Subject: Palletizing robot for our catalogue

Hello,

We sell packing equipment from a catalogue to small food plants and workshops. Many of them still stack cartons by hand at the end of a line. We would like to offer them a four-axis palletizing robot arm, and expect to sell about 300 a year. It should be a middle-priced machine. Our buyers compare prices, but they run it two shifts a day for years.

It must carry 30 kg, gripper included, at a reach of 1,835 mm from the centre of its base. The largest carton is 600 x 400 mm. At 1.3 m from the centre, the tool face has to work from 150 mm to 1,200 mm above the mounting surface. We need at least 150 degrees of turn to either side, 200 deg/s about the base and 400 deg/s at the tool. The loaded tool must stay level within 1 degree and return to a taught place within 0.5 mm. If the power fails, the load must stay where it is.

The robot bolts to our plinth, which takes four M16 anchors on a 344 mm square. Grippers follow ISO 9409-1-80-6-M8. They need two 6 mm air lines, 24 V and a dozen signals, brought to the wrist without hoses dragging over the cartons. The cabinet stands apart and gives 200 V, with 3 kVA for the whole robot.

The halls are dusty and get splashed, so we ask for IP54. Our fitters have a hoist for 250 kg. They must be able to change a motor on site and restore the taught positions without measuring equipment.

Please choose the processes and suppliers yourselves.

Kind regards

The designer's answer:

**1. What the load asks of each axis**

- The worst case is full reach: lower arm 80° forward, forearm level. The shoulder then stands 190 mm out from the waist, and 190 + 750 sin 80° + 776 + 130 = 1,835 mm.
- The tool never tilts, so the payload's lever ends at the wrist pivot. At the shoulder it asks 294 N × 1.515 m = 445 N m, and at the elbow 294 × 0.776 = 228 N m. With the arm's own weight I estimate 960 and 440 N m.
- At the waist inertia counts. The payload gives 30 × 1.835² = 101 kg m², and the arm nearly doubles that.

**2. Keeping the tool level with links**

- A fifth drive could level the wrist. One the size of the tool's drive weighs 1.8 + 2.5 = 4.3 kg and adds 4.3 × 9.81 × 0.776 = 33 N m to an elbow with 50 N m to spare. It also needs its own controller axis.
- Two parallelograms do it by geometry. A rear link runs from a post on the turret to a bell crank at the elbow, and a top link runs on to the wrist.
- The crank's arms rise about 30°. A level front arm would put the top link at dead centre with the forearm level; an upright one would do so with it straight down. At 31° dead centre lies 31° above level, beyond the 20° limit.
- The top link's lever is 125 mm with the forearm level, but only 47 mm at 20° up. There 0.1 mm of play tilts the tool by 0.12°. Every link pivot therefore has two preloaded taper roller bearings, and each link's eyes are reamed in one holding.

**3. Where the elbow motor goes**

A motor on the turret with a push rod would spare the shoulder about 16.2 kg × 9.81 × 0.739 m = 117 N m. It needs another rod and crank, with dead centres of their own. The shoulder can afford the weight, so the motor sits in the forearm's root.

**4. Drives**

Planetary gears with 3 arcmin of play would let the tool wander 1.6 mm at full reach. Cycloidal reducers with their own output bearings suit the 0.5 mm target better.

| Axis | Motor, ratio | Rated / peak, N m | Speed, deg/s |
|---|---|---|---|
| Waist | 1.5 kW, 81 | 650 / 1,800 | 223 |
| Shoulder | 2.3 kW, 105 | 1,225 / 2,500 | 173 |
| Elbow | 1.5 kW, 61 | 490 / 1,225 | 300 |
| Tool | 400 W, 53 | 57 / 117 | 480 |

- The shoulder works at 78% of its rating and the elbow at 90%.
- The waist's torque would bring it to full speed in roughly 0.4 s at full reach; the cap on the supply stretches that to 0.6 s or more.
- A 30 kg carton of 600 × 400 mm has 1.3 kg m², so 117 N m turns it up to speed in about 0.1 s.
- Every motor has a brake. At the shoulder it holds 20 × 105 = 2,100 N m, at the elbow 12 × 61 = 732 N m.
- Six class 12.9 screws hold each carrier by friction. At the shoulder that is 6 × 57 kN × 0.15 × 0.058 m = 3,000 N m, above the peak. Hardened dowels take any excess.

**5. Iron below, aluminium above**

- The base is grey iron. The turret is ductile iron, because the shoulder's stop pin bears in it with (2,500 + 960) / 0.130 = 27 kN.
- Lower arm, forearm and wrist are A356 aluminium, ordered in the T6 temper. The two arms are hollow, with nominal walls of 7 and 5.5 mm. At the slim end of the lower arm's hollow, about 138 × 61 mm, even the full 2,500 N m would give only about 30 MPa in bending. Sand-cast A356-T6 yields at about 165 MPa and bears about 60 in fatigue.
- Post, crank and rear link are ductile iron, as they carry the stop loads in slim sections. The top link is ductile iron too.

**6. Stops that spare the castings**

- Steel stops with rubber or polyurethane buffers stand just beyond the software limits: 1° at the waist, 2° at the shoulder.
- The shoulder's 25 mm pin sees 27 kN × 20 mm / 1,534 mm³ = 350 MPa, which suits heat-treated 42CrMo4, as that yields at about 750. The waist's bush sees 9.6 kN × 12 mm / 390 mm³ = 300 MPa. The elbow's longer pin sees most, 9.8 kN × 86 mm / 1,534 mm³ = 550 MPa.
- One pin on the forearm serves three limits. It meets the crank 23.5° above level and 93° below, and the lower arm when the two arms close to 55°.

**7. Getting hoses past a solid waist**

- The waist motor stands on the axis, so nothing can pass up the middle. A hollow reducer with its motor alongside would free the middle but widen the turret.
- Instead an energy chain rolls round the pedestal at radius 131, in the room between the pedestal's foot (radius 84) and the drum wall (163). It bends on a radius of about 70 mm.
- From there the harness runs inside both arms. It crosses shoulder and elbow in 28 mm conduits, held by a saddle at each end.
- A plate near the wrist offers two 6 mm air unions and a 17-pole socket: 24 V and 15 signals.

**8. Keeping dust and splashes out**

O-rings close the motor and reducer seats, shaft seals the pivots, and a V-ring the gap under the turret. Lid, connector plate and service plate sit on foam, squeezed from 3 to 2 mm by spacers round the screws. The turret's well and the base drain.

**Making, at 300 a year**

- Castings: sand moulds, since patterns pay at this number and dies do not. Draft is mostly 1.2°, with 2.5 mm of stock on most machined faces. Seats are masked before painting.
- Shafts and link pins: turned from heat-treated 42CrMo4, bearing seats ground.
- Pinions: 16MnCr5, hobbed, case-hardened and ground.
- Lid, plates and cable ports: laser-cut steel sheet, powder-coated; only the ports are bent.
- Gaskets and grommets: laser-cut closed-cell foam.
- Bought: servos, reducers, bearings, seals, sockets, unions, saddles, screws and dowels.

**Assembly and service**

1. Fit the waist stop and harness clamp to the base. Screw the waist reducer under the turret, lower both, and screw the carrier from below.
2. Add the waist motor with its pinion, then the shoulder reducer, lower arm and shoulder motor.
3. Build the forearm with its reducer and wrist bearings; hang it on the lower arm and add its motor.
4. Fit stub shaft and crank, then the wrist, built on the bench.
5. Fit post, pivots and links.
6. Draw in the harness with its contacts crimped, snap them into their sockets and plugs, and close ports, plates and lid.
7. Grease the reducers and set the zeros.

Each motor comes off with four screws. Its brake goes with it, so the arm must be propped or hung up before the shoulder's or the elbow's motor is taken off. A 6 mm pin through both links of an axis restores its zero. An M12 eyebolt thread in the forearm's root takes the hoist (an M12 eyebolt bears 340 kg, the robot weighs about 220), but can't keep the forearm from dropping once the elbow's motor is off: for that job the forearm must be held near the wrist.

**Check against the brief**

- Reach 1,835 mm: met.
- Payload 30 kg: the drives' torques suffice to hold it on the estimates, the elbow's with the least margin. The motors' mean torque, acceleration included, must still be worked out on the real cycle. Whether the reducers' own bearings bear the tipping moment is to be worked out from their ratings, then tested.
- Tool face 150 to 1,200 mm at 1.3 m: met, with the forearm from 59° down to 11° up.
- Turn 150° each way: met at 170° with the present waist stop. The resized one may take 20° of that at most; whether this is enough is to be tested.
- Speeds: met by gearing, 223 and 480 deg/s. The waist motor then runs at 3,010 of 3,500 rpm and the tool's at 4,240 of 5,000.
- Level within 1°: to be tested. I estimate 0.15° with the forearm level and up to 0.7° at 20° up, where the top link's lever is short. That is the price of two simple links.
- Return within 0.5 mm: to be tested.
- Two shifts a day for years: not shown. The lives of the reducers, bearings and moving leads must be calculated before release, and then tested.
- Load held without power: met at rest by the brakes' ratings. An arm caught in mid-move runs on until they stop it; how far is to be tested.
- Plinth: met, with four 18 mm holes for M16 on a 344 mm square.
- Tool flange: met for the 80 mm bolt circle, the 50 mm recess, the dowel hole and the 100 mm outside. The rim matches the reducer's 102 mm case, which is 2 mm too large for grippers that centre on the outside, so its last 9 mm are turned down to 100 mm.
- Air, 24 V and signals at the wrist: brought to a plate on the forearm, 117 mm short of the wrist pivot. Whether the elbow's loop and the gripper's own hoses stay clear of the cartons is to be tested.
- 200 V: met. 3 kVA: met only with a cap in the controller, which isn't in the design yet. Lifting at full reach and speed, the shoulder alone would take 960 N m × 3.02 rad/s = 2.9 kW before losses. The controller must therefore hold the drives' joint draw to 2.7 kVA and leave 0.3 kVA for the 24 V supply, whose brakes and tool take 4.7 A × 24 V = 113 W. This slows that lift and stretches the waist's 0.4 s to 1,500 J / 2.7 kW = 0.6 s or more. What it costs in time is to be tested on the real cycle, as the motors' ratings add up to 5.7 kW.
- IP54: to be tested.
- Mass under 250 kg: met by estimate, about 220 kg; to be weighed.
- Motor change on site and restored positions: provided for; to be tested with a fitter.
- Middle price: not costed. The suppliers aren't chosen yet, and their quotes must settle it.

One more trade-off: the stops hold a drive's peak torque, but a full-speed crash crushes the buffer and bends the pin. Both are then renewed. Should a stop break, the arm runs on, so a sure catch from full speed with 30 kg is missed. At the waist that means about 200 × 3.89² / 2 = 1,500 J. Before release each buffer's travel and each stop's section must be worked out for such a crash, and the resized stops crash-tested. A longer buffer at the waist may cost some turn. The model still has the present stops.

design.py (build123d, millimetres) builds the pieces and their assembly, and ends with product, the parts list, where each made piece names the folder of its shop programs. Its other words: bodies: what moves as one, the first standing still; joins: how the copies of a body hold; joints: a tree, each at 0 in the pose drawn; loops: pins that close a linkage; couples: gears, screws, belts and cables; cables: drawn only; order: each copy with the way it comes from, and how far; show: about six seconds of the product at work; stands: false if it is held, hung or bolted down; mounted: what a wall, door or bench holds; yearly: how many are made in a year; spec: the ratings, loads, sizes and flows of such a product; drives: what moves each axis; tools: tool points with their payload. Part 1 of 5:

FILE: design.py
"""Four-axis palletizing robot, 30 kg at 1835 reach. The arm points to -x, the motors face -y."""
import math
from collections import namedtuple
from functools import cache

from build123d import *


# ---------------------------------------------------------------- axes
SHOULDER_OUT, SHOULDER_Z = 190, 470
LOWER_LENGTH, FORE_LENGTH, WRIST_OUT = 750, 776, 130
ELBOW_Z = SHOULDER_Z + LOWER_LENGTH
SHOULDER = (-SHOULDER_OUT, SHOULDER_Z)
FRONT_ARM, REAR_ARM = (-206, 125), (213, 120)  # the crank's arms (x, z); horn and post repeat them
POST_PIN = (SHOULDER[0] + REAR_ARM[0], SHOULDER_Z + REAR_ARM[1])
J1_RANGE, J2_RANGE, J3_RANGE, J4_RANGE = (-170, 170), (-32, 80), (-90, 20), (-360, 360)  # J2 forward from upright, J3 the forearm from level
WORKING_LEAN = 60  # of the lower arm; the forearm swings through all of J3 there
OVERRUN = 2  # degrees from the end of a range to its hard stop, at the least
J4 = (-WRIST_OUT, 0)  # on the wrist
AT_SHOULDER = Pos(-SHOULDER_OUT, 0, SHOULDER_Z)
AT_ELBOW = Pos(-SHOULDER_OUT, 0, ELBOW_Z)
AT_WRIST = AT_ELBOW * Pos(-FORE_LENGTH, 0, 0)

STOCK, DRAFT = 2.5, 1.2  # castings: machining allowance, and draft in degrees
CAST_RIM = 2 * STOCK  # the round on a faced boss is deeper than its stock, so that facing leaves no square edge
POCKET_RIM = 1  # the round at the mouth of a cast pocket
# Castings too long for the tumbler have their other cut edges broken 0.2 to 0.5 by hand before they are painted
LEAD_IN, RING_LEAD_IN = 0.8, 0.5  # chamfer at the mouth of every seat, and under an O-ring
PITCH = {3: 0.5, 4: 0.7, 5: 0.8, 6: 1, 8: 1.25, 10: 1.5, 12: 1.75}
CLEAR = {3: 3.4, 4: 4.5, 5: 5.5, 6: 6.6, 8: 9, 10: 11, 12: 13.5}
POINT, TWIST_POINT = math.tan(math.radians(20)), math.tan(math.radians(31))  # the cones of a 140 degree carbide drill and a 118 degree twist drill
CORD, CORD_DEPTH, CORD_ROOM = 2, 1.6, 5.6  # O-rings: cord, and depth and extra diameter of their recess

# ---------------------------------------------------------------- drives
Motor = namedtuple("Motor", "label square notch flange body cap cap_d pilot pilot_h pcd screw shaft shaft_l key end_screw grams")
Reducer = namedtuple("Reducer", "label ratio seat od spigot body pcd count screw flange back front out carrier bore out_screw out_r spread dowel dowel_r dowel_at pinion spur gear_w grams")
RING_PINS, MODULE, BACKLASH = 40, 1, 0.08  # cycloidal stage and spur stage
SERVO = Motor("AC servo motor 130 frame, 200 V, 1.5 kW, 9.5 N m at 1500 rpm, 3500 rpm top, 24 V brake of 12 N m, oil seal, thermal protector, 17 bit absolute encoder", 130, 22, 12, 142, 59, 82, 110, 6, 145, 8, 22, 55, (6, 25, 3.5), 6, 9000)
SHOULDER_SERVO = SERVO._replace(label="AC servo motor 130 frame, 200 V, 2.3 kW, 15 N m at 1500 rpm, 3500 rpm top, 24 V brake of 20 N m, oil seal, thermal protector, 17 bit absolute encoder", body=178, grams=12000)
WRIST_SERVO = Motor("AC servo motor 60 frame, 200 V, 400 W, 1.27 N m at 3000 rpm, 5000 rpm top, 24 V brake, oil seal, thermal protector, 17 bit absolute encoder", 60, 10.5, 7, 112, 27, 58, 50, 3, 70, 5, 14, 30, (5, 16, 3), 5, 1800)
# seat: from the motor's face to the case flange; back, front, out: case ends and output face from there
# dowel: diameter and length; dowel_at: degrees from one group of screws, so that a link goes on one way only
J1_GEAR = Reducer("cycloidal reducer size 80, 81 to 1, 784 N m", 81, 70, 190, 160, 160, 175, 16, 8, 20, 24, 44, 50, 140, 38, 12, 52, 26, (10, 30), 56, (-52, 52), 24, 48, 10, 9300)
J2_GEAR = Reducer("cycloidal reducer size 125, 105 to 1, 1225 N m", 105, 66, 210, 178, 180, 195, 16, 8, 18, 32, 51, 58, 162, 38, 12, 58, 28, (12, 40), 64, (-54, 54), 20, 52, 10, 14500)
J3_GEAR = Reducer("cycloidal reducer size 50, 61 to 1, 490 N m", 61, 76, 168, 138, 138, 153, 16, 6, 16, 19, 38, 44, 112, 38, 10, 40, 33, (10, 30), 45, (-53, 53), 24, 36, 10, 7200)
J4_GEAR = Reducer("cycloidal reducer size 6, 53 to 1, 58 N m", 53, 63, 122, 92, 102, 111, 8, 5, 12, 19, 30, 34, 84, 26, 6, 32, 30, (5, 16), 33, (52,), 20, 26, 6, 2500)
J1_MOTOR_Z, J2_MOTOR_Y, J3_MOTOR_Y, J4_MOTOR_Z = 222, -4, -21, -19  # the motors' faces
J1_SEAT, J2_SEAT, J3_SEAT, J4_SEAT = J1_MOTOR_Z - J1_GEAR.seat, J2_MOTOR_Y + J2_GEAR.seat, J3_MOTOR_Y + J3_GEAR.seat, J4_MOTOR_Z - J4_GEAR.seat
J1_OUT, J2_OUT, J3_OUT, J4_OUT = J1_SEAT - J1_GEAR.out, J2_SEAT + J2_GEAR.out, J3_SEAT + J3_GEAR.out, J4_SEAT - J4_GEAR.out
CARRIER_PILOT = 5  # how deep a carrier sits in its link
GREASE_ROOM = 10  # behind a reducer, for its grease
WASHERS = {10: (10.5, 20, 2), 12: (13, 24, 2.5)}  # ISO 7089
ZERO_PIN = 6  # an axis is at its zero when a pin of this size passes from one link into the next

# ---------------------------------------------------------------- passive pivots
LINK_Y, LINK_T, LINK_GAP = 100, 18, 3  # the links' near face, their thickness, and the gap to each boss
BOSS_R, BOSS_L = 28, 38
NEAR_BOSS = (LINK_Y - LINK_GAP - BOSS_L, LINK_Y - LINK_GAP)  # post and horn
FAR_BOSS = (LINK_Y + LINK_T + LINK_GAP, LINK_Y + LINK_T + LINK_GAP + BOSS_L)  # crank
PIN_D, PIN_BEARING_D, PIN_BEARING_W, PIN_CUP, PIN_CONE = 17, 40, 13.25, 11, 12  # taper roller bearing 30203, two back to back
CLIP_T, CLIP_GROOVE, CLIP_SLOT = 1.75, 42.5, 1.85  # the circlip between their cups, DIN 472
PIN_CONE_FROM, PIN_SEAL_BORE, CAP_T, CAP_SCREW_R = 2, 25, 4, 24  # the first cone lies so far under the cap's face
CLIP_FROM = PIN_CONE_FROM + PIN_BEARING_W
PIN_CONE_TO = CLIP_FROM + CLIP_T + PIN_BEARING_W
EYE_R, EYE_SINK = 20, 7
TAPER_BORE, TAPER_OD, TAPER_W, TAPER_CUP = 30, 55, 17, 13  # taper roller bearing 32006
CUP_SEAT = TAPER_OD - 0.04  # P7
TAPER_THROAT, SEAL_BORE, SEAL_W = 49, 40, 7  # shaft seal 40 x 55 x 7
CRANK_SHIM, WRIST_SHIM = (20, 28, 0.5), (30, 42, 1)  # DIN 988; their thickness is chosen to set each pair's preload

# ---------------------------------------------------------------- hard stops
# Steel pins, piloted in the castings, meet buffers of polyurethane or nitrile. They hold a drive's peak torque with the rated load;
# a crash at working speed crushes the buffer and bends the pin, and both are then renewed.
STOP_PIN_D, STOP_PIN_HEAD, STOP_PIN_PLAY = 25, (31, 4), 0.03
STOP_GROOVE = (22, 7)  # diameter and width, for the set screw that keeps a pin in

# ---------------------------------------------------------------- ways for the harness
PORT_OD, PORT_BORE, PORT_SCREW_R, PLATE_T = 78, 50, 32.5, 3
PORT_LEAN, PORT_CROSSING = 40, -2.5  # a conduit runs straight through its port, at this angle to the bore, and crosses the bore's axis at this level
LOOP_R, COMB_ANGLE, COMB_SCREWS = 131, -30, 38  # the rolling loop round the waist, and the clamps at both its ends
BLANKING, BLANKING_WALL = 6, 11  # tooling holes in the hollow arms are shut by set screws

# ---------------------------------------------------------------- ways to draw
WAY = {"+X": (1, 0, 0), "-X": (-1, 0, 0), "+Y": (0, 1, 0), "-Y": (0, -1, 0), "+Z": (0, 0, 1), "-Z": (0, 0, -1)}
Round = namedtuple("Round", "x y r")
# A machined feature, cut from one side. level: its mouth (the finished face of a "face"); at: its places in the other two axes;
# size: a diameter, or (length, width, angle); depth: below the mouth (the stock above a "face"); cored: the diameter that is empty already;
# turn: how a hole that lies along no axis is swung about the piece's origin.
Cut = namedtuple("Cut", "kind side level at size depth cored pitch turn", defaults=(0, None, Pos()))
CENTRE = [(0, 0)]


def polar(r, angle, centre=(0, 0)):
    return centre[0] + r * math.cos(math.radians(angle)), centre[1] + r * math.sin(math.radians(angle))


def ring(r, count, start=None, centre=(0, 0)):
    return [polar(r, (180 / count if start is None else start) + 360 * k / count, centre) for k in range(count)]


def grid(us, vs):
    return [(u, v) for u in us for v in vs]


def carrier_holes(gear, turn=90):
    """Two groups of three, between the reducer's crankshafts."""
    return [polar(gear.out_r, turn + half + k * gear.spread) for half in (0, 180) for k in (-1, 0, 1)]


def swung(angle, *corners):
    """Corners (x, y) or (x, y, radius), turned about the origin."""
    return [(*polar(y, angle + 90, polar(x, angle)), *rest) for x, y, *rest in corners]


def point(side, level, at):
    return {"X": (level, *at), "Y": (at[0], level, at[1]), "Z": (*at, level)}[side[1]]


def facing(side, level, at=(0, 0)):
    """A plane that looks to that side."""
    return Plane(point(side, level, at), x_dir=(0, 1, 0) if side[1] == "X" else (1, 0, 0), z_dir=WAY[side])


def level_of(side, level, out):
    """The level that lies so far out from another."""
    return level + out * (1 if side[0] == "+" else -1)


def outline(*stops):
    """A face whose rim runs anticlockwise past corners (x, y) or (x, y, radius), and round the outside of circles Round(x, y, r)."""
    sizes = [s.r if isinstance(s, Round) else 0 for s in stops]
    runs = []
    for k, stop in enumerate(stops):
        nxt = (k + 1) % len(stops)
        a, b = Vector(*stop[:2]), Vector(*stops[nxt][:2])
        way = (b - a).normalized().rotate(Axis.Z, math.degrees(math.asin((sizes[k] - sizes[nxt]) / (b - a).length)))
        right = Vector(way.Y, -way.X)
        runs.append([a + right * sizes[k], b + right * sizes[nxt], way])
    for k, stop in enumerate(stops):
        if len(stop) == 3 and not sizes[k]:
            back = stop[2] * math.tan(math.radians(runs[k - 1][2].get_angle(runs[k][2])) / 2)
            runs[k - 1][1] -= runs[k - 1][2] * back
            runs[k][0] += runs[k][2] * back
    edges = []
    for (_, last, way), (a, b, _) in zip(runs[-1:] + runs[:-1], runs):
        if (a - last).length > 1e-6:
            edges.append(Edge.make_tangent_arc(last, way, a))
        edges.append(Edge.make_line(a, b))
    face = Face(Wire(edges))
    return face if face.normal_at().Z > 0 else -face


def panel(u0, u1, v0, v1, r=0):
    return outline(*[(u, v, r) if r else (u, v) for u, v in ((u0, v0), (u1, v0), (u1, v1), (u0, v1))])


def disc(r, at=(0, 0)):
    return Face(Wire.make_circle(r, Plane((*at, 0))))


def inset(face, by):
    return Face(face.outer_wire().offset_2d(-by))


def slab(face, axis, start, end, draft=0, edge=0):
    """A face, drawn in the other two axes, extruded along an axis; it narrows by the draft, and its far edge may be rounded."""
    way = Vector(0, 0, abs(end - start))
    solid = Solid.extrude_taper(face, way, draft) if draft else Solid.extrude(face, way)
    if edge:
        solid = solid.fillet(edge, solid.faces().sort_by(Axis.Z)[-1].edges())
    if (end > start) == (axis == "Y"):
        solid = solid.mirror(Plane.XY)
    return facing("-Y" if axis == "Y" else "+" + axis, start).location * solid


def spun(section, axis="Z", at=(0, 0)):
    """A section of (radius, level) corners revolved about an axis."""
    return facing("+" + axis, 0, at).location * Solid.revolve(Plane.XZ * outline(*section), 360, Axis.Z)


def rod(r, axis, start, end, at=(0, 0)):
    return Solid.make_cylinder(r, abs(end - start), facing("+" + axis, min(start, end), at))


def tube(bore, outside, start, end):
    return spun([(bore / 2, start), (outside / 2, start), (outside / 2, end), (bore / 2, end)])


def barrel(r, start, parting, end, at=(0, 0), edge=CAST_RIM):
    """A cast boss along y that is widest at the parting."""
    lean = math.tan(math.radians(DRAFT))
    return spun([(0, start), (r - lean * (parting - start), start, edge), (r, parting), (r - lean * (end - parting), end, edge), (0, end)], "Y", at)


def blend_in(casting, shape, r):
    """Adds a shape to a casting, with a fillet all round where the two meet."""
    add(shape)
    fillet(casting.edges(Select.NEW), r)


def sink_in(casting, shape, r):
    """Takes a shape from a casting, and rounds the rim that it leaves."""
    add(shape, mode=Mode.SUBTRACT)
    fillet(casting.edges(Select.NEW), r)


def tap_drill(cut):
    return round(cut.size - (cut.pitch or PITCH[cut.size]) + 0.01, 1)


def drilled_depth(cut):
    """A blind tapped or reamed hole is drilled on past its end."""
    return cut.depth + (2.5 * (cut.pitch or PITCH[cut.size]) if cut.kind == "tap" else 0.6 * (cut.kind == "ream"))


def cutter(cut):
    """What one machined feature takes away, with its mouth on z = 0."""
    if cut.kind in ("face", "back face") and isinstance(cut.size, tuple):
        length, width, angle = cut.size
        return slab(panel(-length / 2, length / 2, -width / 2, width / 2, 10), "Z", 0, cut.depth).rotate(Axis.Z, angle)
    r, deep, over = cut.size / 2, drilled_depth(cut), 0.5
    if cut.kind in ("face", "back face"):
        return tube(cut.cored - 2, cut.size, 0, cut.depth) if cut.cored else rod(r, "Z", 0, cut.depth)
    if cut.kind == "step":
        return tube(cut.size, cut.size + 40, -deep, over)
    if cut.kind == "seat":
        return spun([(0, -deep), (r, -deep), (r, -LEAD_IN), (r + LEAD_IN, 0), (0, 0)])
    if cut.kind == "chamfer":
        return spun([(0, -deep), (r, -deep), (r + deep, 0), (0, 0)])
    if cut.kind in ("ring", "back ring"):
        bore = cut.cored / 2
        return spun([(0, -deep - RING_LEAD_IN), (bore, -deep - RING_LEAD_IN), (bore + RING_LEAD_IN, -deep), (r, -deep), (r, 0), (0, 0)])
    if cut.kind in ("drill", "twist drill"):
        return spun([(0, -deep - r * (POINT if cut.kind == "drill" else TWIST_POINT)), (r, -deep), (r, over), (0, over)])
    if cut.kind in ("tap", "ream"):
        core = tap_drill(cut) / 2 if cut.kind == "tap" else r - 0.1
        return spun([(0, -deep - core * POINT), (core, -deep), (core, -cut.depth), (r, -cut.depth), (r, over), (0, over)])
    return rod(r, "Z", -deep, 0 if cut.kind in ("pocket", "groove") else over)


def places(cut, out=0):
    """Where each hole of a feature lies, so far out from its mouth."""
    return [cut.turn * facing(cut.side, level_of(cut.side, cut.level, out), at).location for at in cut.at]


def machine(*lots):
    for cuts in filter(None, lots):
        add([place * cutter(cut) for cut in cuts.values() for place in places(cut)], mode=Mode.SUBTRACT)


def spigot_depth(gear):
    return gear.back + GREASE_ROOM


def ring_recess(side, level, at, d, kind="ring"):
    """The recess for an O-ring round a spigot, with the lead-in to the spigot's seat."""
    return Cut(kind, side, level, [at], d + CORD_ROOM, CORD_DEPTH, d)


def dowel_cut(gear, side, level, turn, centre=(0, 0)):
    """The blind holes for a carrier's dowels."""
    return Cut("ream", side, level, [polar(gear.dowel_r, turn + angle, centre) for angle in gear.dowel_at], gear.dowel[0], gear.dowel[1] / 2 + 0.5)


def pivot_cuts(name, side, boss, at, start, stock=STOCK + 0.5, from_cap=True):
    """A link pivot's boss: one bore right through for both cups and the seal, the circlip's groove, and three screws for the cap."""
    (cap, link), other = (boss, "+Y") if side == "-Y" else (boss[::-1], "-Y")
    near, far = ((side, cap), (other, link))[::1 if from_cap else -1]
    groove_from = (CLIP_FROM if from_cap else BOSS_L - CLIP_FROM - CLIP_T) - (CLIP_SLOT - CLIP_T) / 2
    return {
        f"{name} cap face": Cut("face", side, cap, [at], 2 * BOSS_R + 4, stock),
        f"{name} cap screws": Cut("tap", side, cap, ring(CAP_SCREW_R, 3, start, at), 4, 10),
        f"{name} link face": Cut("face", other, link, [at], 2 * BOSS_R + 4, STOCK + 0.5),
        f"{name} bearing seat": Cut("seat", *near, [at], PIN_BEARING_D - 0.04, BOSS_L + 0.5),  # P7
        f"{name} circlip groove": Cut("groove", near[0], level_of(*near, -groove_from), [at], CLIP_GROOVE, CLIP_SLOT, PIN_BEARING_D),
        f"{name} far lead-in": Cut("chamfer", *far, [at], PIN_BEARING_D - 0.04, LEAD_IN),
    }


def port_frame(side, level, at, turn=0):
    """On a port's face: z outward, and -y toward its saddle."""
    return facing(side, level, at).location * Rot(0, 0, turn)


CONDUIT_LINE = Pos(0, 0, PORT_CROSSING) * Rot(PORT_LEAN, 0, 0)  # in a port's frame


def port_way(frame, depth):
    """A port's cast bore, eased behind the grommet where the harness runs on at a slant."""
    return frame * (rod(PORT_BORE / 2, "Z", -depth, 20) + CONDUIT_LINE * rod(15, "Z", -1.4 * depth, 0))


def port_cuts(name, side, level, at):
    return {f"{name} face": Cut("face", side, level, [at], PORT_OD + 8, STOCK + 0.5, PORT_BORE - 4),
            f"{name} screws": Cut("tap", side, level, ring(PORT_SCREW_R, 4, centre=at), 4, 9)}


# ---------------------------------------------------------------- base
DRUM_R, DRUM_TOP_R, DRUM_INSIDE_R, DRUM_TOP, BASE_FLOOR = 179, 174, 163, 170, 13
DRUM_KNEE = (177.4, 90, 900)  # radius, height and blend where the wall leans in
DUST_SEAL_D, DUST_SEAL_Z, DUST_SEAL_H = 335, 163, 8  # V-ring, form L
FOOT_SQUARE, FOOT_R, FOOT_H, FOOT_HOLE = 344, 26, 26, 18  # four M16 anchors
FOOT_OUT = FOOT_SQUARE / math.sqrt(2)
FOOT_ROOT, FOOT_HALF, FOOT_RIB, FOOT_RIB_H, FOOT_RIB_END = 160, 49, 9, 56, 224
BOX_END, BOX_HALF, BOX_LOW, BOX_HIGH, BOX_RAMP, BOX_WALL = 288, 109, 122, 133, (222, 242), 11
LID_X, LID_HALF, LID_Z = (206, 280), 100, 153.5
SHELF_Z = 120  # floor of the battery compartment
BACK_X, BACK_HALF, BACK_Z = 289, 99, (7, 127)  # the connector plate's seat
PEDESTAL_R, PEDESTAL_INSIDE_R, PEDESTAL_PLATE = 82, 68, 24
PEDESTAL_BLEND = 22  # spreads the arm's tipping moment into the floor, and ends short of the harness clamp
DRAIN_X, DRAIN_Z, DRAIN_BOSS_R, DRAIN_RISER_X = -191, 14, 13, -55
STOP_X, STOP_Z, STOP_SIZE, STOP_SCREW_Y, STOP_DOWEL_Y, STOP_DOWEL = 190, 129, (20, 100, 40), 39, 22, (10, 30)  # waist stop block
FLOOR_DOWELS = ring(200, 2, 45)  # put the robot back on its place after a repair
WEEP_R, SOLE_RELIEF = 125, (180, 100, 0.8)  # between the feet the sole stands clear of the floor, and lets the weep holes drain
SOLE_CHAMFER, SOLE_BLEND = 1.5, 5  # the chamfer round the sole is wider than the casting strays, and passes its inside corners on this radius
BOARD_AT, BOARD_SIZE, BOARD_HOLES = (243, -18), (42, 116), (34, 108)
LEAD_HOLE = (243, 66)
LID_MIDDLE = (sum(LID_X) / 2, 0)
COMB_HOLES = [polar(LOOP_R + way * COMB_SCREWS / 2, COMB_ANGLE) for way in (-1, 1)]
BASE_EARTH = (140, 40)  # the earth screw on the floor
BASE_WEEPS = ring(WEEP_R, 4)  # let water out of the floor, and hold the casting on the mill
BASE_TOOLING = {"sinks": Cut("twist drill", "-Z", 0, BASE_WEEPS, 20, 4), "weep holes": Cut("drill", "-Z", 0, BASE_WEEPS, 9, BASE_FLOOR + 2)}
BASE_CUTS = {
    "sole": Cut("face", "-Z", 0, [(45, 0)], (510, 420, 0), STOCK + 0.5),
    "sole reliefs": Cut("face", "-Z", SOLE_RELIEF[2], grid([0], [way * (PEDESTAL_R + 2 + SOLE_RELIEF[1] / 2) for way in (-1, 1)]), (*SOLE_RELIEF[:2], 0), SOLE_RELIEF[2]),
    "floor dowels": Cut("ream", "-Z", 0, FLOOR_DOWELS, 12, 14),
    "carrier screw faces": Cut("face", "-Z", J1_OUT - PEDESTAL_PLATE, carrier_holes(J1_GEAR), 22, STOCK + 0.5),
    "clamp screws": Cut("tap through", "-Z", 0, COMB_HOLES, 5, BASE_FLOOR + 0.5),
    "earth screw": Cut("tap through", "-Z", 0, [BASE_EARTH], 6, BASE_FLOOR + 0.5),
    "anchor holes": Cut("drill", "-Z", 0, ring(FOOT_OUT, 4), FOOT_HOLE, FOOT_H + 1),
    "drum top": Cut("face", "+Z", DRUM_TOP, CENTRE, 2 * DRUM_TOP_R + 4, STOCK + 0.5, 2 * DRUM_INSIDE_R),
    "dust seal seat": Cut("step", "+Z", DRUM_TOP, CENTRE, DUST_SEAL_D, DRUM_TOP - DUST_SEAL_Z),
    "pedestal top": Cut("face", "+Z", J1_OUT + CARRIER_PILOT, CENTRE, 2 * PEDESTAL_R + 4, STOCK + 0.5),
    "carrier seat": Cut("seat", "+Z", J1_OUT + CARRIER_PILOT, CENTRE, J1_GEAR.carrier, CARRIER_PILOT),
    "pinion room": Cut("pocket", "+Z", J1_OUT, CENTRE, 30, 6),
    "carrier screws": Cut("drill", "+Z", J1_OUT, carrier_holes(J1_GEAR), CLEAR[12], PEDESTAL_PLATE + 1),
    "carrier dowels": dowel_cut(J1_GEAR, "+Z", J1_OUT, -90),
    "drain riser": Cut("drill", "+Z", J1_OUT, [(DRAIN_RISER_X, 0)], 9, J1_OUT - DRAIN_Z),
    "foot faces": Cut("face", "+Z", FOOT_H - 2, ring(FOOT_OUT, 4), 34, 5),
    "lid face": Cut("face", "+Z", LID_Z, [LID_MIDDLE], (LID_X[1] - LID_X[0] + 8, 2 * LID_HALF + 8, 0), STOCK + 0.5),
    "lid screws": Cut("tap", "+Z", LID_Z, grid((LID_X[0] + 7, LID_X[1] - 7), (7 - LID_HALF, LID_HALF - 7)), 4, 10),
    "board faces": Cut("face", "+Z", SHELF_Z + 2, grid(*[(c - p / 2, c + p / 2) for c, p in zip(BOARD_AT, BOARD_HOLES)]), 14, STOCK + 0.5),
    "board posts": Cut("tap", "+Z", SHELF_Z + 2, grid(*[(c - p / 2, c + p / 2) for c, p in zip(BOARD_AT, BOARD_HOLES)]), 3, 7),
    "gland face": Cut("face", "+Z", SHELF_Z + 2, [LEAD_HOLE], 22, STOCK + 0.5),
    "gland": Cut("tap through", "+Z", SHELF_Z + 2, [LEAD_HOLE], 12, 20, pitch=1.5),
    "stop face": Cut("face", "+Z", STOP_Z, [(STOP_X, 0)], (STOP_SIZE[0] + 4, STOP_SIZE[1] + 20, 0), STOCK + 0.5),
    "stop screws": Cut("tap", "+Z", STOP_Z, grid([STOP_X], (-STOP_SCREW_Y, STOP_SCREW_Y)), 8, 18),
    "stop dowels": Cut("ream", "+Z", STOP_Z, grid([STOP_X], (-STOP_DOWEL_Y, STOP_DOWEL_Y)), STOP_DOWEL[0] - 0.02, STOP_DOWEL[1] / 2 + 0.5),  # P7
    "back face": Cut("face", "+X", BACK_X, [(0, sum(BACK_Z) / 2)], (2 * BACK_HALF + 10, BACK_Z[1] - BACK_Z[0] + 10, 0), STOCK + 0.5),
    "back screws": Cut("tap", "+X", BACK_X, grid((7 - BACK_HALF, 0, BACK_HALF - 7), (BACK_Z[0] + 7, BACK_Z[1] - 7)), 5, 10),
    "drain face": Cut("face", "-X", DRAIN_X, [(0, DRAIN_Z - 3)], (44, 44, 0), STOCK + 0.5),
    "drain": Cut("twist drill", "-X", DRAIN_X, [(0, DRAIN_Z)], 12.5, DRAIN_RISER_X - DRAIN_X + 2),
    "drain plug": Cut("tap", "-X", DRAIN_X, [(0, DRAIN_Z)], 14, 15, pitch=1.5),
}


def foot_plan():
    return outline((FOOT_ROOT, -FOOT_HALF), Round(FOOT_OUT, 0, FOOT_R), (FOOT_ROOT, FOOT_HALF))


def box_plan():
    return panel(100, BOX_END, -BOX_HALF, BOX_HALF, 8)


@cache
def sole_plan():
    """Drum, feet, connector box and drain boss, where they stand on the floor."""
    with BuildSketch() as sole:
        add([disc(DRUM_R), box_plan(), panel(DRAIN_X, 0, -DRAIN_BOSS_R - 1, DRAIN_BOSS_R + 1, 2)])
        with PolarLocations(0, 4, 45):
            add(foot_plan())
        runs = sole.wire().order_edges()
        corners = [b @ 0 for a, b in zip(runs, runs[1:] + runs[:1]) if (a % 1).get_angle(b % 0) > 1]
        fillet([sole.vertices().sort_by_distance(corner)[0] for corner in corners], SOLE_BLEND)
    return sole.sketch.face()


def sole_chamfer():
    """What the chamfer takes from the sole's rim."""
    run_out = 1
    with BuildPart() as inside:
        extrude(inset(sole_plan(), -run_out), 10, dir=(0, 0, 1))
        chamfer(inside.faces().sort_by(Axis.Z)[0].edges(), SOLE_CHAMFER + run_out)
    return rod(BOX_END + 50, "Z", -1, SOLE_CHAMFER + run_out - 0.1) - inside.part - slab(inset(sole_plan(), SOLE_CHAMFER), "Z", -2, 0)


def foot():
    """A lug along +x: a pad between two ribs that rise to the drum."""
    with BuildPart() as lug:
        add(slab(foot_plan(), "Z", -STOCK, FOOT_RIB_H + 10, 2))
        add(slab(outline((FOOT_ROOT - 5, FOOT_RIB_H + 8), (FOOT_RIB_END, FOOT_H), (FOOT_OUT + 40, FOOT_H), (FOOT_OUT + 40, 90), (FOOT_ROOT - 5, 90)), "Y", -60, 60), mode=Mode.SUBTRACT)
        fillet([e for e in lug.edges() if e.center().Z > FOOT_H - 0.1 and e.center().X > FOOT_ROOT + 5 and abs(e.center().Y) + abs(e.center().X - FOOT_RIB_END) > 1 and e.bounding_box().min.Z > FOOT_H - 0.1], 2.5)
        channel = outline((FOOT_ROOT - 8, FOOT_RIB - FOOT_HALF - 4), (FOOT_RIB_END + 2, FOOT_RIB - FOOT_R - 6.5), (FOOT_RIB_END + 2, FOOT_R + 6.5 - FOOT_RIB), (FOOT_ROOT - 8, FOOT_HALF + 4 - FOOT_RIB))
        add(slab(channel, "Z", FOOT_RIB_H + 12, FOOT_H, 3), mode=Mode.SUBTRACT)
    return lug.part


@cache
def base_rooms():
    """The ring room for the cable loop with the connector box behind it, the battery compartment, and the hollow of the pedestal."""
    top, ceiling = DRUM_TOP + 20, BOX_LOW - BOX_WALL - 2
    with BuildPart() as loop:
        add(spun([(0, J1_OUT + CARRIER_PILOT + STOCK), (PEDESTAL_R, J1_OUT + CARRIER_PILOT + STOCK), (PEDESTAL_R + 2, BASE_FLOOR, PEDESTAL_BLEND), (DRUM_INSIDE_R, BASE_FLOOR, 8), (DRUM_INSIDE_R, top), (0, top)]))
        add(slab(panel(DRUM_R + 8, BOX_END - 18, BOX_WALL + 2 - BOX_HALF, BOX_HALF - BOX_WALL - 2, 10), "Z", BASE_FLOOR, ceiling - 6))
        add(slab(panel(15 - BACK_HALF, BACK_HALF - 15, BACK_Z[0] + 15, ceiling - 1, 10), "X", BOX_END - 30, BACK_X + 20))
        add(slab(panel(-78, 78, BASE_FLOOR + 5, ceiling - 12, 15), "X", 125, DRUM_R + 20))
        add(slab(outline((-5 * DRAIN_BOSS_R, 0), (5 * DRAIN_BOSS_R, 0), Round(0, DRAIN_Z - 3, DRAIN_BOSS_R + 1)), "X", -DRUM_R, -PEDESTAL_R + 15), mode=Mode.SUBTRACT)  # the loop rolls over the drain's ridge
    with BuildPart() as compartment:
        add(slab(panel(LID_X[0] + 11, LID_X[1] - 11, 13 - LID_HALF, LID_HALF - 13, 8), "Z", LID_Z + 20, SHELF_Z, edge=3))
        add([rod(5, "Z", SHELF_Z - 1, SHELF_Z + 2 + STOCK, at) for at in BASE_CUTS["board posts"].at] + [rod(9, "Z", SHELF_Z - 1, SHELF_Z + 2 + STOCK, LEAD_HOLE)], mode=Mode.SUBTRACT)
    with BuildPart() as hollow:
        add(slab(disc(PEDESTAL_INSIDE_R), "Z", -20, J1_OUT - PEDESTAL_PLATE - STOCK, edge=4))
        add(slab(outline((-PEDESTAL_R, -14), Round(DRAIN_RISER_X, 0, 13), (-PEDESTAL_R, 14)), "Z", -STOCK, J1_OUT), mode=Mode.SUBTRACT)
    return loop.part, compartment.part, hollow.part


@cache
def cast_base():
    with BuildPart() as box:
        add(slab(box_plan(), "Z", -STOCK, BOX_HIGH + 10, DRAFT))
        add(slab(outline((90, BOX_LOW), (BOX_RAMP[0], BOX_LOW, 20), (BOX_RAMP[1], BOX_HIGH, 20), (BOX_END + 9, BOX_HIGH), (BOX_END + 9, 160), (90, 160)), "Y", -120, 120), mode=Mode.SUBTRACT)
        fillet([e for e in box.edges() if e.bounding_box().min.Z > BOX_LOW - 0.1 and (abs(e.center().Y) > 1 or not 105 < e.center().X < BOX_END - 20)], 4)
    with BuildPart() as base:
        add(spun([(0, -STOCK), (DRUM_R, -STOCK), DRUM_KNEE, (DRUM_TOP_R, DRUM_TOP + STOCK), (0, DRUM_TOP + STOCK)]).rotate(Axis.Z, 90))
        blend_in(base, box.part, 6)
        blend_in(base, slab(panel(LID_X[0] - 1, LID_X[1] + 1, -LID_HALF - 1, LID_HALF + 1, 7), "Z", BOX_LOW - 10, LID_Z + STOCK, DRAFT), 3)
        add(slab(panel(STOP_X - 11, STOP_X + 11, -STOP_SIZE[1] / 2 - 2, STOP_SIZE[1] / 2 + 2, 3), "Z", BOX_LOW - 2, STOP_Z + STOCK, 3))
        add(slab(panel(-BACK_HALF, BACK_HALF, *BACK_Z, 6), "X", BOX_END - 10, BACK_X + STOCK))
        with PolarLocations(0, 4, 45):
            blend_in(base, foot(), 5)
        blend_in(base, slab(outline((-DRAIN_BOSS_R - 1, -STOCK), (DRAIN_BOSS_R + 1, -STOCK), Round(0, DRAIN_Z, DRAIN_BOSS_R)), "X", 10 - DRUM_R, DRAIN_X - STOCK), 4)
        for room in base_rooms():
            add(room, mode=Mode.SUBTRACT)
    return base.part


@cache
def make_base():
    edge = sole_chamfer()
    with BuildPart() as base:
        add(cast_base())
        machine(BASE_TOOLING, BASE_CUTS)
        add(edge, mode=Mode.SUBTRACT)
    return base.part


# ---------------------------------------------------------------- turret
NECK_R, NECK_Z, RIM_R, RIM_Z, RIM_PARTING = 179, DUST_SEAL_Z + DUST_SEAL_H, 200, (174, 205), 196
STEP_R, STEP_Z, WALL_R, WALL_T = 181, 274, 161, 11
TURRET_FLOOR, J1_BOSS_R, J1_PAD_R = 210, 104, 86
TAIL_END, TAIL_Y, TAIL_Z, POST_WALL = 215, (-101, 88), (201, 303), 22
CHEEK_R, CHEEK_Y, MOTOR_PAD = 110, (14, 89), 138
WALL_TOP = [(-91, 427), (-56, 332), (12, 332), (35, 310), (110, 310), (125, TAIL_Z[1])]  # the near wall's upper edge (x, z)
TROUGH = [(-330, 506), (-222, 354, 12), (-130, 354, 12), (-97, 408), (-98, 427)]  # the shoulder motor's bed (x, z)
LEG_ROWS = [  # z, x of the far front edge, then the near front edge, the flank's middle and its crease with the wall
    (199, -177, (-180, -22), (-159, -73), (-88, -132)),
    (272, -213, (-207, -10), (-158, -85), (-103, -121)),
    (345, -250, (-234, 3), (-186, -56), (-126, -96)),
    (410, -283, (-260, 11), (-205, -31), (-139, -74)),
    (SHOULDER_Z, -SHOULDER_OUT - CHEEK_R, (-SHOULDER_OUT - CHEEK_R, 12), (-222, -16), (-145, -60)),
]
LEG_HOLLOW = [(222, [(-174, 74), (-174, -14), (-148, -68), (-110, -90), (-100, -90), (-100, 74)]),
              (338, [(-231, 74), (-218, 6), (-174, -47), (-120, -80), (-100, -80), (-100, 74)])]  # z and plan of its floor and its ceiling
CHEEK_BACK = CHEEK_R - SHOULDER_OUT
ZERO_LUG_R, ZERO_LUG_HALF, ZERO_HOLE_R, ZERO_LUG_Y = 139, 16, 128, 52
CABLE_SLOT, SLOT_LIP, SLOT_LIP_Z = (106, 160, -38, 38, 15), (98, 168, -52, 52, 10), 216  # in the floor, with a raised lip for its seal
SLOT_SCREWS, COMB_PAD_Z = grid((114, 152), (-45, 45)), 190
WELL_DRAINS = grid((-60, 60), [TURRET_FLOOR + 4])  # through the far wall
TURRET_PORT, TURRET_PORT_Y = (-10, 251), 184  # on the far side
ON_TURRET_PORT = port_frame("+Y", TURRET_PORT_Y, TURRET_PORT, -90)
WAIST_STOP, STOP_BUSH_D, STOP_SPIGOT = (-187, 0), 20, (16, 18)
SHOULDER_STOP_R, SHOULDER_STOP_ANGLE, SHOULDER_BUFFER = 130, 340, (36, 36)  # the buffer's diameter and length
SHOULDER_STOP = polar(SHOULDER_STOP_R, SHOULDER_STOP_ANGLE, SHOULDER)
STOP_EAR_R, STOP_EAR_Y, STOP_EAR_TAPER, SHOULDER_SET_Y = 29, (59, CHEEK_Y[1] - 0.5), 13, 68  # carries the shoulder's stop pin, and leaves the way down to the waist motor's screws free
POST_HOLES_X, POST_SCREW_D, POST_DOWEL = (163, 192), 12, (12, 50)  # the elbow's stops bear on the post through crank and rear link
POST_SCREWS, POST_DOWELS = grid(POST_HOLES_X, (226, 290)), grid(POST_HOLES_X, [258])
J2_PLUG, J1_PLUG = polar(80, 90, SHOULDER), (0, -76)
TURRET_CUTS = {
    "J1 flange face": Cut("face", "-Z", J1_SEAT, CENTRE, 2 * J1_BOSS_R + 4, STOCK + 0.5, J1_GEAR.spigot - 2 * STOCK),
    "J1 spigot seat": Cut("seat", "-Z", J1_SEAT, CENTRE, J1_GEAR.spigot, spigot_depth(J1_GEAR), SERVO.pilot - 2 * STOCK),
    "J1 case ring": ring_recess("-Z", J1_SEAT, (0, 0), J1_GEAR.spigot),
    "J1 pilot": Cut("seat", "-Z", J1_SEAT + spigot_depth(J1_GEAR), CENTRE, SERVO.pilot, J1_GEAR.seat - spigot_depth(J1_GEAR) + STOCK + 0.5, SERVO.pilot - 2 * STOCK),
    "J1 motor face": Cut("back face", "+Z", J1_MOTOR_Z, CENTRE, 2 * J1_PAD_R + 2, 8, SERVO.pilot),
    "J1 motor ring": ring_recess("+Z", J1_MOTOR_Z, (0, 0), SERVO.pilot, "back ring"),
    "J1 case screws": Cut("tap", "-Z", J1_SEAT, ring(J1_GEAR.pcd / 2, J1_GEAR.count), 8, 18),
    "neck face": Cut("face", "-Z", NECK_Z, CENTRE, 2 * NECK_R + 4, STOCK + 0.5, 2 * DRUM_INSIDE_R - 4),
    "waist stop face": Cut("face", "-Z", NECK_Z, [WAIST_STOP], 26, STOCK + 0.5),
    "waist stop seat": Cut("seat", "-Z", NECK_Z, [WAIST_STOP], STOP_SPIGOT[0], STOP_SPIGOT[1] + 0.5),
    "waist stop": Cut("tap", "-Z", NECK_Z + STOP_SPIGOT[1] + 0.5, [WAIST_STOP], 6, 9),
    "waist zeroing hole": Cut("ream", "-Z", RIM_Z[0], [(STOP_X, 0)], ZERO_PIN, TAIL_Z[0] + WALL_T - RIM_Z[0] + 1),  # over the stop block; it drains the tail too
    "clamp screws": Cut("drill", "-Z", COMB_PAD_Z, COMB_HOLES, CLEAR[5], TURRET_FLOOR - COMB_PAD_Z + 1),
    "slot screws": Cut("tap", "+Z", SLOT_LIP_Z, SLOT_SCREWS, 4, 11),
    "J1 motor screws": Cut("tap", "+Z", J1_MOTOR_Z, ring(SERVO.pcd / 2, 4), 8, 16),
    "J1 grease way": Cut("drill", "+Z", J1_MOTOR_Z, [J1_PLUG], 6, 38),
    "J1 grease plug": Cut("tap", "+Z", J1_MOTOR_Z, [J1_PLUG], 10, 10, pitch=1),
    "cheek far face": Cut("face", "+Y", CHEEK_Y[1] - 0.5, [SHOULDER], 2 * CHEEK_R + 2, STOCK + 0.5, J2_GEAR.od - 4),
    "J2 flange room": Cut("pocket", "+Y", CHEEK_Y[1], [SHOULDER], J2_GEAR.od + 2, CHEEK_Y[1] - J2_SEAT, J2_GEAR.spigot - 2 * STOCK),
    "J2 spigot seat": Cut("seat", "+Y", J2_SEAT, [SHOULDER], J2_GEAR.spigot, spigot_depth(J2_GEAR), SERVO.pilot - 2 * STOCK),
    "J2 pilot": Cut("seat", "+Y", J2_SEAT - spigot_depth(J2_GEAR), [SHOULDER], SERVO.pilot, J2_GEAR.seat - spigot_depth(J2_GEAR), SERVO.pilot - 2 * STOCK),
    "J2 case ring": ring_recess("+Y", J2_SEAT, SHOULDER, J2_GEAR.spigot),
    "J2 case screws": Cut("tap", "+Y", J2_SEAT, ring(J2_GEAR.pcd / 2, J2_GEAR.count, centre=SHOULDER), 8, 20),
    "shoulder stop face": Cut("face", "+Y", STOP_EAR_Y[1], [SHOULDER_STOP], 2 * STOP_EAR_R + 4, STOCK + 0.5),
    "shoulder stop": Cut("seat", "+Y", STOP_EAR_Y[1], [SHOULDER_STOP], STOP_PIN_D, STOP_EAR_Y[1] - STOP_EAR_Y[0] + 1),
    "shoulder stop set screw": Cut("tap through", "+X", SHOULDER_STOP[0] + STOP_EAR_R, [(SHOULDER_SET_Y, SHOULDER_STOP[1])], 6, STOP_EAR_R - STOP_PIN_D / 2 + 1),
    "post face": Cut("face", "+Y", TAIL_Y[1], [(185, 262)], (74, 104, 0), 18),
    "post screws": Cut("tap through", "+Y", TAIL_Y[1], POST_SCREWS, POST_SCREW_D, POST_WALL + 0.5),
    "post dowels": Cut("ream", "+Y", TAIL_Y[1], POST_DOWELS, POST_DOWEL[0] - 0.02, POST_WALL + 0.5),  # P7
    **port_cuts("port", "+Y", TURRET_PORT_Y, TURRET_PORT),
    "well drains": Cut("twist drill", "+Y", STEP_R - 6, WELL_DRAINS, 10, 32),
    "J2 motor face": Cut("face", "-Y", J2_MOTOR_Y, [SHOULDER], (MOTOR_PAD + 4, MOTOR_PAD + 4, 0), STOCK + 0.5),
    "J2 motor ring": ring_recess("-Y", J2_MOTOR_Y, SHOULDER, SERVO.pilot),
    "J2 motor screws": Cut("tap", "-Y", J2_MOTOR_Y, ring(SERVO.pcd / 2, 4, centre=SHOULDER), 8, 16),
    "J2 grease face": Cut("face", "-Y", CHEEK_Y[0] + 1, [J2_PLUG], 18, 3),
    "J2 grease way": Cut("drill", "-Y", CHEEK_Y[0] + 1, [J2_PLUG], 9, 22),
    "J2 grease plug": Cut("tap", "-Y", CHEEK_Y[0] + 1, [J2_PLUG], 10, 10, pitch=1),
    "zeroing hole": Cut("ream", "-Y", ZERO_LUG_Y, [polar(ZERO_HOLE_R, 90, SHOULDER)], ZERO_PIN, CHEEK_Y[1] - ZERO_LUG_Y + 1),
}


def leg_section(z, far_x, edge, middle, crease):
    corners = [(*crease, z), (CHEEK_BACK, 0, z), (CHEEK_BACK, CHEEK_Y[1], z), (far_x, CHEEK_Y[1], z), (*edge, z)]
    return Wire([*(Edge.make_line(a, b) for a, b in zip(corners, corners[1:])), Edge.make_three_point_arc((*edge, z), (*middle, z), (*crease, z))])


def zero_lug(centre, start, end):
    x, z = centre
    return slab(panel(x - ZERO_LUG_HALF, x + ZERO_LUG_HALF, z + CHEEK_R - 8, z + ZERO_LUG_R, 3), "Y", start, end, DRAFT, 1.5)


def reducer_core(gear, motor, over):
    """The stepped hole that is cast for a reducer and its motor, as (radius, depth from the motor's face)."""
    pilot, spigot, room = motor.pilot / 2 - STOCK, gear.spigot / 2 - STOCK, gear.od / 2 - STOCK + 1
    floor = gear.seat - spigot_depth(gear) + STOCK
    return [(0, -STOCK - 1), (pilot, -STOCK - 1), (pilot, floor), (spigot, floor), (spigot, gear.seat + STOCK), (room, gear.seat + STOCK), (room, over), (0, over)]


@cache
def turret_well():
    """The room round the waist motor, with the tail box and the slot for the harness."""
    high = SHOULDER_Z + 200
    with BuildPart() as well:
        add(spun([(0, TURRET_FLOOR), (STEP_R - 14, TURRET_FLOOR, 8), (STEP_R - 14, STEP_Z - 26, 8), (WALL_R - WALL_T, STEP_Z - 10, 8), (WALL_R - WALL_T - 2, high), (0, high)]))
        add(slab(outline((-118, TURRET_FLOOR - 5), (250, TURRET_FLOOR - 5), (250, high + 5), (CHEEK_BACK + 1, high + 5), (CHEEK_BACK + 1, 340, 20), (-118, 290, 20)), "Y", -250, 250), mode=Mode.INTERSECT)
        add(slab(panel(90, TAIL_END - WALL_T, TAIL_Y[0] + WALL_T, TAIL_Y[1] - POST_WALL, 4), "Z", TAIL_Z[0] + WALL_T, high - 5))
        add(slab(panel(128, 220, TAIL_Y[1] - POST_WALL, 150), "Z", TURRET_FLOOR - 1, TAIL_Z[1] + 5), mode=Mode.SUBTRACT)
        add(rod(J1_PAD_R, "Z", TURRET_FLOOR - 1, J1_MOTOR_Z + STOCK), mode=Mode.SUBTRACT)
        add(slab(panel(*SLOT_LIP), "Z", TURRET_FLOOR - 1, SLOT_LIP_Z), mode=Mode.SUBTRACT)
        add(slab(panel(*CABLE_SLOT), "Z", RIM_PARTING - 8, SLOT_LIP_Z + 1))
        add(Solid.make_loft([Wire.make_polygon([(*corner, z) for corner in plan]) for z, plan in LEG_HOLLOW], ruled=True))
    return well.part


@cache
def cast_turret():
    high, lean = SHOULDER_Z + 200, math.tan(math.radians(DRAFT))
    with BuildPart() as turret:
        add(spun([(0, J1_SEAT - STOCK), (J1_BOSS_R - 1, J1_SEAT - STOCK), (J1_BOSS_R, RIM_PARTING, 6), (DRUM_INSIDE_R - 1, RIM_PARTING, 6), (DRUM_INSIDE_R, NECK_Z - STOCK),
                  (NECK_R, NECK_Z - STOCK), (NECK_R + 0.4, RIM_Z[0]), (RIM_R - 0.5, RIM_Z[0], 2), (RIM_R, RIM_PARTING), (RIM_R - 0.4, RIM_Z[1], 8), (STEP_R, RIM_Z[1], 5),
                  (STEP_R - lean * (STEP_Z - RIM_Z[1]), STEP_Z, 10), (WALL_R, STEP_Z, 5), (WALL_R - 3.5, WALL_TOP[0][1] + 5), (0, WALL_TOP[0][1] + 5)]).rotate(Axis.Z, 150))
        add(slab(outline(*WALL_TOP, (250, TAIL_Z[1]), (250, high), (-330, high), *TROUGH), "Y", -250, CHEEK_Y[0]), mode=Mode.SUBTRACT)
        add(slab(panel(-250, 250, CHEEK_Y[0], 250), "Z", TAIL_Z[1], high), mode=Mode.SUBTRACT)
        with BuildPart() as leg:
            add(Solid.make_loft([leg_section(*row) for row in LEG_ROWS]))
            add(slab(outline(*WALL_TOP[:2], (0, high), (-330, high), *TROUGH), "Y", -250, CHEEK_Y[0]), mode=Mode.SUBTRACT)
            with BuildSketch(facing("-Y", CHEEK_Y[1], SHOULDER)):
                Circle(CHEEK_R)
                Rectangle(2 * CHEEK_R + 2, CHEEK_R + 1, align=(Align.CENTER, Align.MAX), mode=Mode.SUBTRACT)
            extrude(amount=CHEEK_Y[1] - CHEEK_Y[0])
        add(slab(panel(100, TAIL_END, TAIL_Y[0], TAIL_Y[1] + STOCK, 5), "Z", *TAIL_Z))
        fillet([e for e in turret.edges(Select.NEW) if STEP_Z < e.center().Z < TAIL_Z[1] - 1], 5)
        add(slab(disc(STOP_BUSH_D / 2 + 1.5, WAIST_STOP), "Z", RIM_Z[0] + 2, NECK_Z - STOCK, 3))
        add(slab(panel(J1_BOSS_R - 2, DRUM_INSIDE_R + 2, -9, 9).rotate(Axis.Z, COMB_ANGLE), "Z", RIM_PARTING + 1, COMB_PAD_Z, 5))
        add(turret_well(), mode=Mode.SUBTRACT)
        add(slab(disc(PORT_OD / 2 + 3, TURRET_PORT), "Y", WALL_R - 4, TURRET_PORT_Y + STOCK))
        add(port_way(ON_TURRET_PORT, 44), mode=Mode.SUBTRACT)
        blend_in(turret, slab(Pos(*SHOULDER) * panel(-MOTOR_PAD / 2 - 1, MOTOR_PAD / 2 + 1, -MOTOR_PAD / 2 - 1, MOTOR_PAD / 2 + 1, 13), "Y", CHEEK_Y[0] + 1, J2_MOTOR_Y - STOCK, 4), 2)
        add(zero_lug(SHOULDER, CHEEK_Y[1] - 1, ZERO_LUG_Y))
        add(slab(disc(CHEEK_R - 0.4, SHOULDER), "Y", CHEEK_Y[1] - 0.5 + STOCK, CHEEK_Y[0] + 2, edge=3))  # the cheek stays round where it runs into the leg
        (x, z), foot = SHOULDER_STOP, CHEEK_BACK - 13
        add(slab(outline((foot, z - 2.5 * STOP_EAR_R), Round(x, z, STOP_EAR_R), (foot, z + 1.8 * STOP_EAR_R)), "Y", STOP_EAR_Y[1] + STOCK, STOP_EAR_Y[0], STOP_EAR_TAPER, 2))
        add(spun([(r, J2_MOTOR_Y + h) for r, h in reducer_core(J2_GEAR, SERVO, CHEEK_Y[1] + STOCK - J2_MOTOR_Y)], "Y", SHOULDER), mode=Mode.SUBTRACT)
        add(spun([(r, J1_MOTOR_Z - h) for r, h in reducer_core(J1_GEAR, SERVO, 0)[:5]] + [(0, J1_SEAT - STOCK)]), mode=Mode.SUBTRACT)
    return turret.part


@cache
def make_turret():
    with BuildPart() as turret:
        add(cast_turret())
        machine(TURRET_CUTS)
    return turret.part


# ---------------------------------------------------------------- post
POST_Y, POST_FOOT_X, POST_TONGUE, POST_TONGUE_Z = (64, 94), (150, 206), 30, 213
POST_SOLE, POST_PARTING = TAIL_Z[1] + 1.5, TAIL_Y[1] + 1
POST_OUTLINE = [(POST_FOOT_X[0] - 3, POST_SOLE, 4), (POST_FOOT_X[1], POST_SOLE, 4), (POST_FOOT_X[1], 336, 30), (87, 510, 150), Round(*POST_PIN, BOSS_R - 3), (35, 500, 150)]
POST_POCKET = [(152, 318, 5), (199, 318, 8), (197, 335, 8), (80, 505, 140), (50, 564, 9), (18, 557, 9), (43, 503, 140)]

POST_CUTS = {
    **pivot_cuts("head", "-Y", NEAR_BOSS, POST_PIN, 60),
    "tongue face": Cut("face", "-Y", TAIL_Y[1], [(sum(POST_FOOT_X) / 2, POST_SOLE - 49)], (80, 98, 0), STOCK + 0.5),
    "screws": Cut("drill", "-Y", TAIL_Y[1], POST_SCREWS, CLEAR[POST_SCREW_D], POST_TONGUE + STOCK + 1),
    "dowels": Cut("ream", "-Y", TAIL_Y[1], POST_DOWELS, POST_DOWEL[0] + 0.02, POST_TONGUE + STOCK + 1),  # F7
    "tongue back": Cut("face", "+Y", TAIL_Y[1] + POST_TONGUE, [(sum(POST_FOOT_X) / 2, 273)], (66, 130, 0), STOCK + 0.5),
}


@cache
def cast_post():
    tongue = outline((POST_FOOT_X[0], POST_TONGUE_Z, 10), (POST_FOOT_X[1] - 1, POST_TONGUE_Z, 10), (POST_FOOT_X[1] - 1, 330, 10), (POST_FOOT_X[0], 330, 10))
    with BuildPart() as post:
        add(slab(outline(*POST_OUTLINE), "Y", POST_PARTING, POST_Y[0], DRAFT, 3))
        add(slab(outline(*POST_OUTLINE), "Y", POST_PARTING, POST_Y[1], 3, 2.5))
        sink_in(post, slab(outline(*POST_POCKET), "Y", POST_Y[0] - 0.5, POST_Y[0] + 17, 3, 3), POCKET_RIM)
        add(slab(tongue, "Y", POST_PARTING, TAIL_Y[1] + POST_TONGUE + STOCK, DRAFT))
        add(slab(tongue, "Y", POST_PARTING, TAIL_Y[1] - STOCK, DRAFT))
        blend_in(post, barrel(BOSS_R + 0.5, NEAR_BOSS[0] - STOCK, POST_PARTING, NEAR_BOSS[1] + STOCK, POST_PIN), 4)
    return post.part


@cache
def make_post():
    with BuildPart() as post:
        add(cast_post())
        machine(POST_CUTS)
    return post.part


# ---------------------------------------------------------------- lower arm, about the shoulder
ARM_FACE, ARM_PARTING, ARM_WALL, ARM_EDGE = 131, 146, 7, 8
ARM_BACK = [(210, 250), (192, 560)]  # the far face (y, z): thick at the hub, slim under the head
ARM_SIDE = [(79, 222, 1400), (69.5, 440, 2500)]  # half width, height, blend radius
HUB_R, HUB_Y, HUB_PLATE, HUB_DISH_R, HEAD_R, HEAD_BACK, HEAD_PLATE, HEAD_POCKET = 110, (90, 213), 28, 84, 71, 180, 19, 104
HEAD = (0, LOWER_LENGTH)
ARM_CEILING = LOWER_LENGTH - HEAD_R - ARM_WALL - STOCK  # the hollow ends a full wall under the recess for the crank shaft's flange
ARM_PORT, ARM_PORT_Y = (0, 567), ARM_FACE - 3
ARM_INLET, ARM_INLET_Y = (0, 180), ARM_BACK[0][0] + 3  # on the far side
ARM_BADGE, BADGE_SIZE = (0, 176), (110, 36)
ON_ARM_PORT, ON_ARM_INLET = port_frame("-Y", ARM_PORT_Y, ARM_PORT), port_frame("+Y", ARM_INLET_Y, ARM_INLET, 180)
STOP_LUG_R, STOP_LUG_Y, STOP_LUG_WIDE = 137, (94, 123), (11, 36)  # width at the tip and at the root
BUFFER_ANGLE = math.degrees(math.asin(SHOULDER_BUFFER[0] / 2 / SHOULDER_STOP_R))
STOP_LUGS = [(SHOULDER_STOP_ANGLE - end + way * (OVERRUN + BUFFER_ANGLE), way) for end, way in zip(J2_RANGE, (1, -1))]  # each lug's face, and the side that its back is on
ELBOW_ZERO_R, ELBOW_LUG, ELBOW_LUG_Y = 113, (24, 22), 82  # the elbow's zeroing lugs: width and height, and the face of the lower arm's
FEED_PAD = 44  # inside the near wall; through it the riser on the zeroing lug feeds the port's boss
J3_PINION_ROOM, J3_OUTLET_Y = 11, 108  # the elbow's grease leaves at the top of the head
CRANK_SCREW_R, CASE_ROOM = 60, J2_GEAR.body + 4
LOWER_TOOLING = {
    "zeroing hole": Cut("ream", "-Y", HUB_Y[0] + 2, [(0, ZERO_HOLE_R)], ZERO_PIN, 30),
    "pin way": Cut("twist drill", "+Y", ARM_BACK[0][0], [(0, ZERO_HOLE_R)], 9, ARM_BACK[0][0] - HUB_Y[0] - 28),
    "blanking": Cut("tap through", "+Y", ARM_BACK[1][0] + 1.5, [ARM_PORT], BLANKING, BLANKING_WALL + 2),
}
LOWER_CUTS = {
    "hub face": Cut("face", "-Y", HUB_Y[0], CENTRE, 2 * HUB_R + 2, STOCK + 0.5, CASE_ROOM - 2 * STOCK),
    "case room": Cut("pocket", "-Y", HUB_Y[0], CENTRE, CASE_ROOM, J2_OUT - CARRIER_PILOT - HUB_Y[0], J2_GEAR.carrier - 2 * STOCK),
    "J2 carrier seat": Cut("seat", "-Y", J2_OUT - CARRIER_PILOT, CENTRE, J2_GEAR.carrier, CARRIER_PILOT),
    "J2 pinion room": Cut("pocket", "-Y", J2_OUT, CENTRE, 30, 6),
    "J2 carrier screws": Cut("drill", "-Y", J2_OUT, carrier_holes(J2_GEAR), CLEAR[12], HUB_PLATE + STOCK + 1),
    "J2 carrier dowels": dowel_cut(J2_GEAR, "-Y", J2_OUT, -90),
    "head face": Cut("face", "-Y", J3_OUT - CARRIER_PILOT, [HEAD], 2 * HEAD_R + 2, STOCK + 0.5),
    "J3 carrier seat": Cut("seat", "-Y", J3_OUT - CARRIER_PILOT, [HEAD], J3_GEAR.carrier, CARRIER_PILOT),
    "J3 pinion room": Cut("pocket", "-Y", J3_OUT, [HEAD], 30, J3_PINION_ROOM),
    "J3 carrier screws": Cut("drill", "-Y", J3_OUT, [(x, z + LOWER_LENGTH) for x, z in carrier_holes(J3_GEAR, 0)], CLEAR[10], HEAD_PLATE + STOCK + 1),
    "J3 carrier dowels": dowel_cut(J3_GEAR, "-Y", J3_OUT, 180, HEAD),
    "elbow zeroing hole": Cut("ream", "-Y", ELBOW_LUG_Y, [(0, LOWER_LENGTH - ELBOW_ZERO_R)], ZERO_PIN, 18),
    **port_cuts("port", "-Y", ARM_PORT_Y, ARM_PORT),
    "J2 screw faces": Cut("face", "+Y", J2_OUT + HUB_PLATE, carrier_holes(J2_GEAR), 26, STOCK + 0.5),
    "J2 drain face": Cut("face", "+Y", J2_OUT + HUB_PLATE, CENTRE, 22, STOCK + 0.5),
    "J2 drain": Cut("drill", "+Y", J2_OUT + HUB_PLATE, CENTRE, 9, HUB_PLATE - 4),
    "J2 drain plug": Cut("tap", "+Y", J2_OUT + HUB_PLATE, CENTRE, 10, 10, pitch=1),
    "head back": Cut("face", "+Y", HEAD_BACK, [HEAD], 2 * HEAD_R + 1, ARM_BACK[1][0] - HEAD_BACK + 1, HEAD_POCKET - 2 * STOCK),
    "crank shaft seat": Cut("seat", "+Y", HEAD_BACK, [HEAD], HEAD_POCKET + 2, 6, HEAD_POCKET - 2 * STOCK),
    "J3 screw faces": Cut("face", "+Y", J3_OUT + HEAD_PLATE, [(x, z + LOWER_LENGTH) for x, z in carrier_holes(J3_GEAR, 0)], 21, STOCK + 0.5),
    "crank shaft screws": Cut("tap", "+Y", HEAD_BACK, ring(CRANK_SCREW_R, 8, centre=HEAD), 6, 14),
    **port_cuts("inlet", "+Y", ARM_INLET_Y, ARM_INLET),
    "J3 outlet": Cut("twist drill", "+Z", LOWER_LENGTH + HEAD_R - 0.8, [(0, J3_OUTLET_Y)], 6, HEAD_R - 12),
    "J3 outlet plug": Cut("tap", "+Z", LOWER_LENGTH + HEAD_R - 0.8, [(0, J3_OUTLET_Y)], 10, 12, pitch=1),
}


def arm_outline():
    return outline(Round(0, 0, HUB_R + 1.5), *ARM_SIDE, Round(*HEAD, HEAD_R - 2.5), *[(-x, z, r) for x, z, r in ARM_SIDE[::-1]])


def stop_lug(angle, way):
    tip, root = STOP_LUG_WIDE
    return outline(*swung(angle, (HUB_R - 14, 0), (STOP_LUG_R, 0, 2), (STOP_LUG_R, way * tip, 4), (HUB_R - 14, way * root))[::way])


def elbow_lug(taller=0):
    wide, high = ELBOW_LUG
    return panel(-wide / 2, wide / 2, -ELBOW_ZERO_R - high / 2, high / 2 - ELBOW_ZERO_R + taller, 3)


def behind_arm(wall=0):
    """All that lies behind the lower arm's far face."""
    (thick, z0), (slim, z1) = ARM_BACK
    return slab(outline((thick - wall, -150), (300, -150), (300, 900), (slim - wall, 900), (slim - wall, z1, 1500), (thick - wall, z0, 1500)), "X", -150, 150)


def far_rim(arm, wall=0):
    return [e for e in arm.edges() if e.bounding_box().min.Y > ARM_BACK[1][0] - wall - 1 and not (e.geom_type == GeomType.LINE and abs(e.center().X) < 1)]
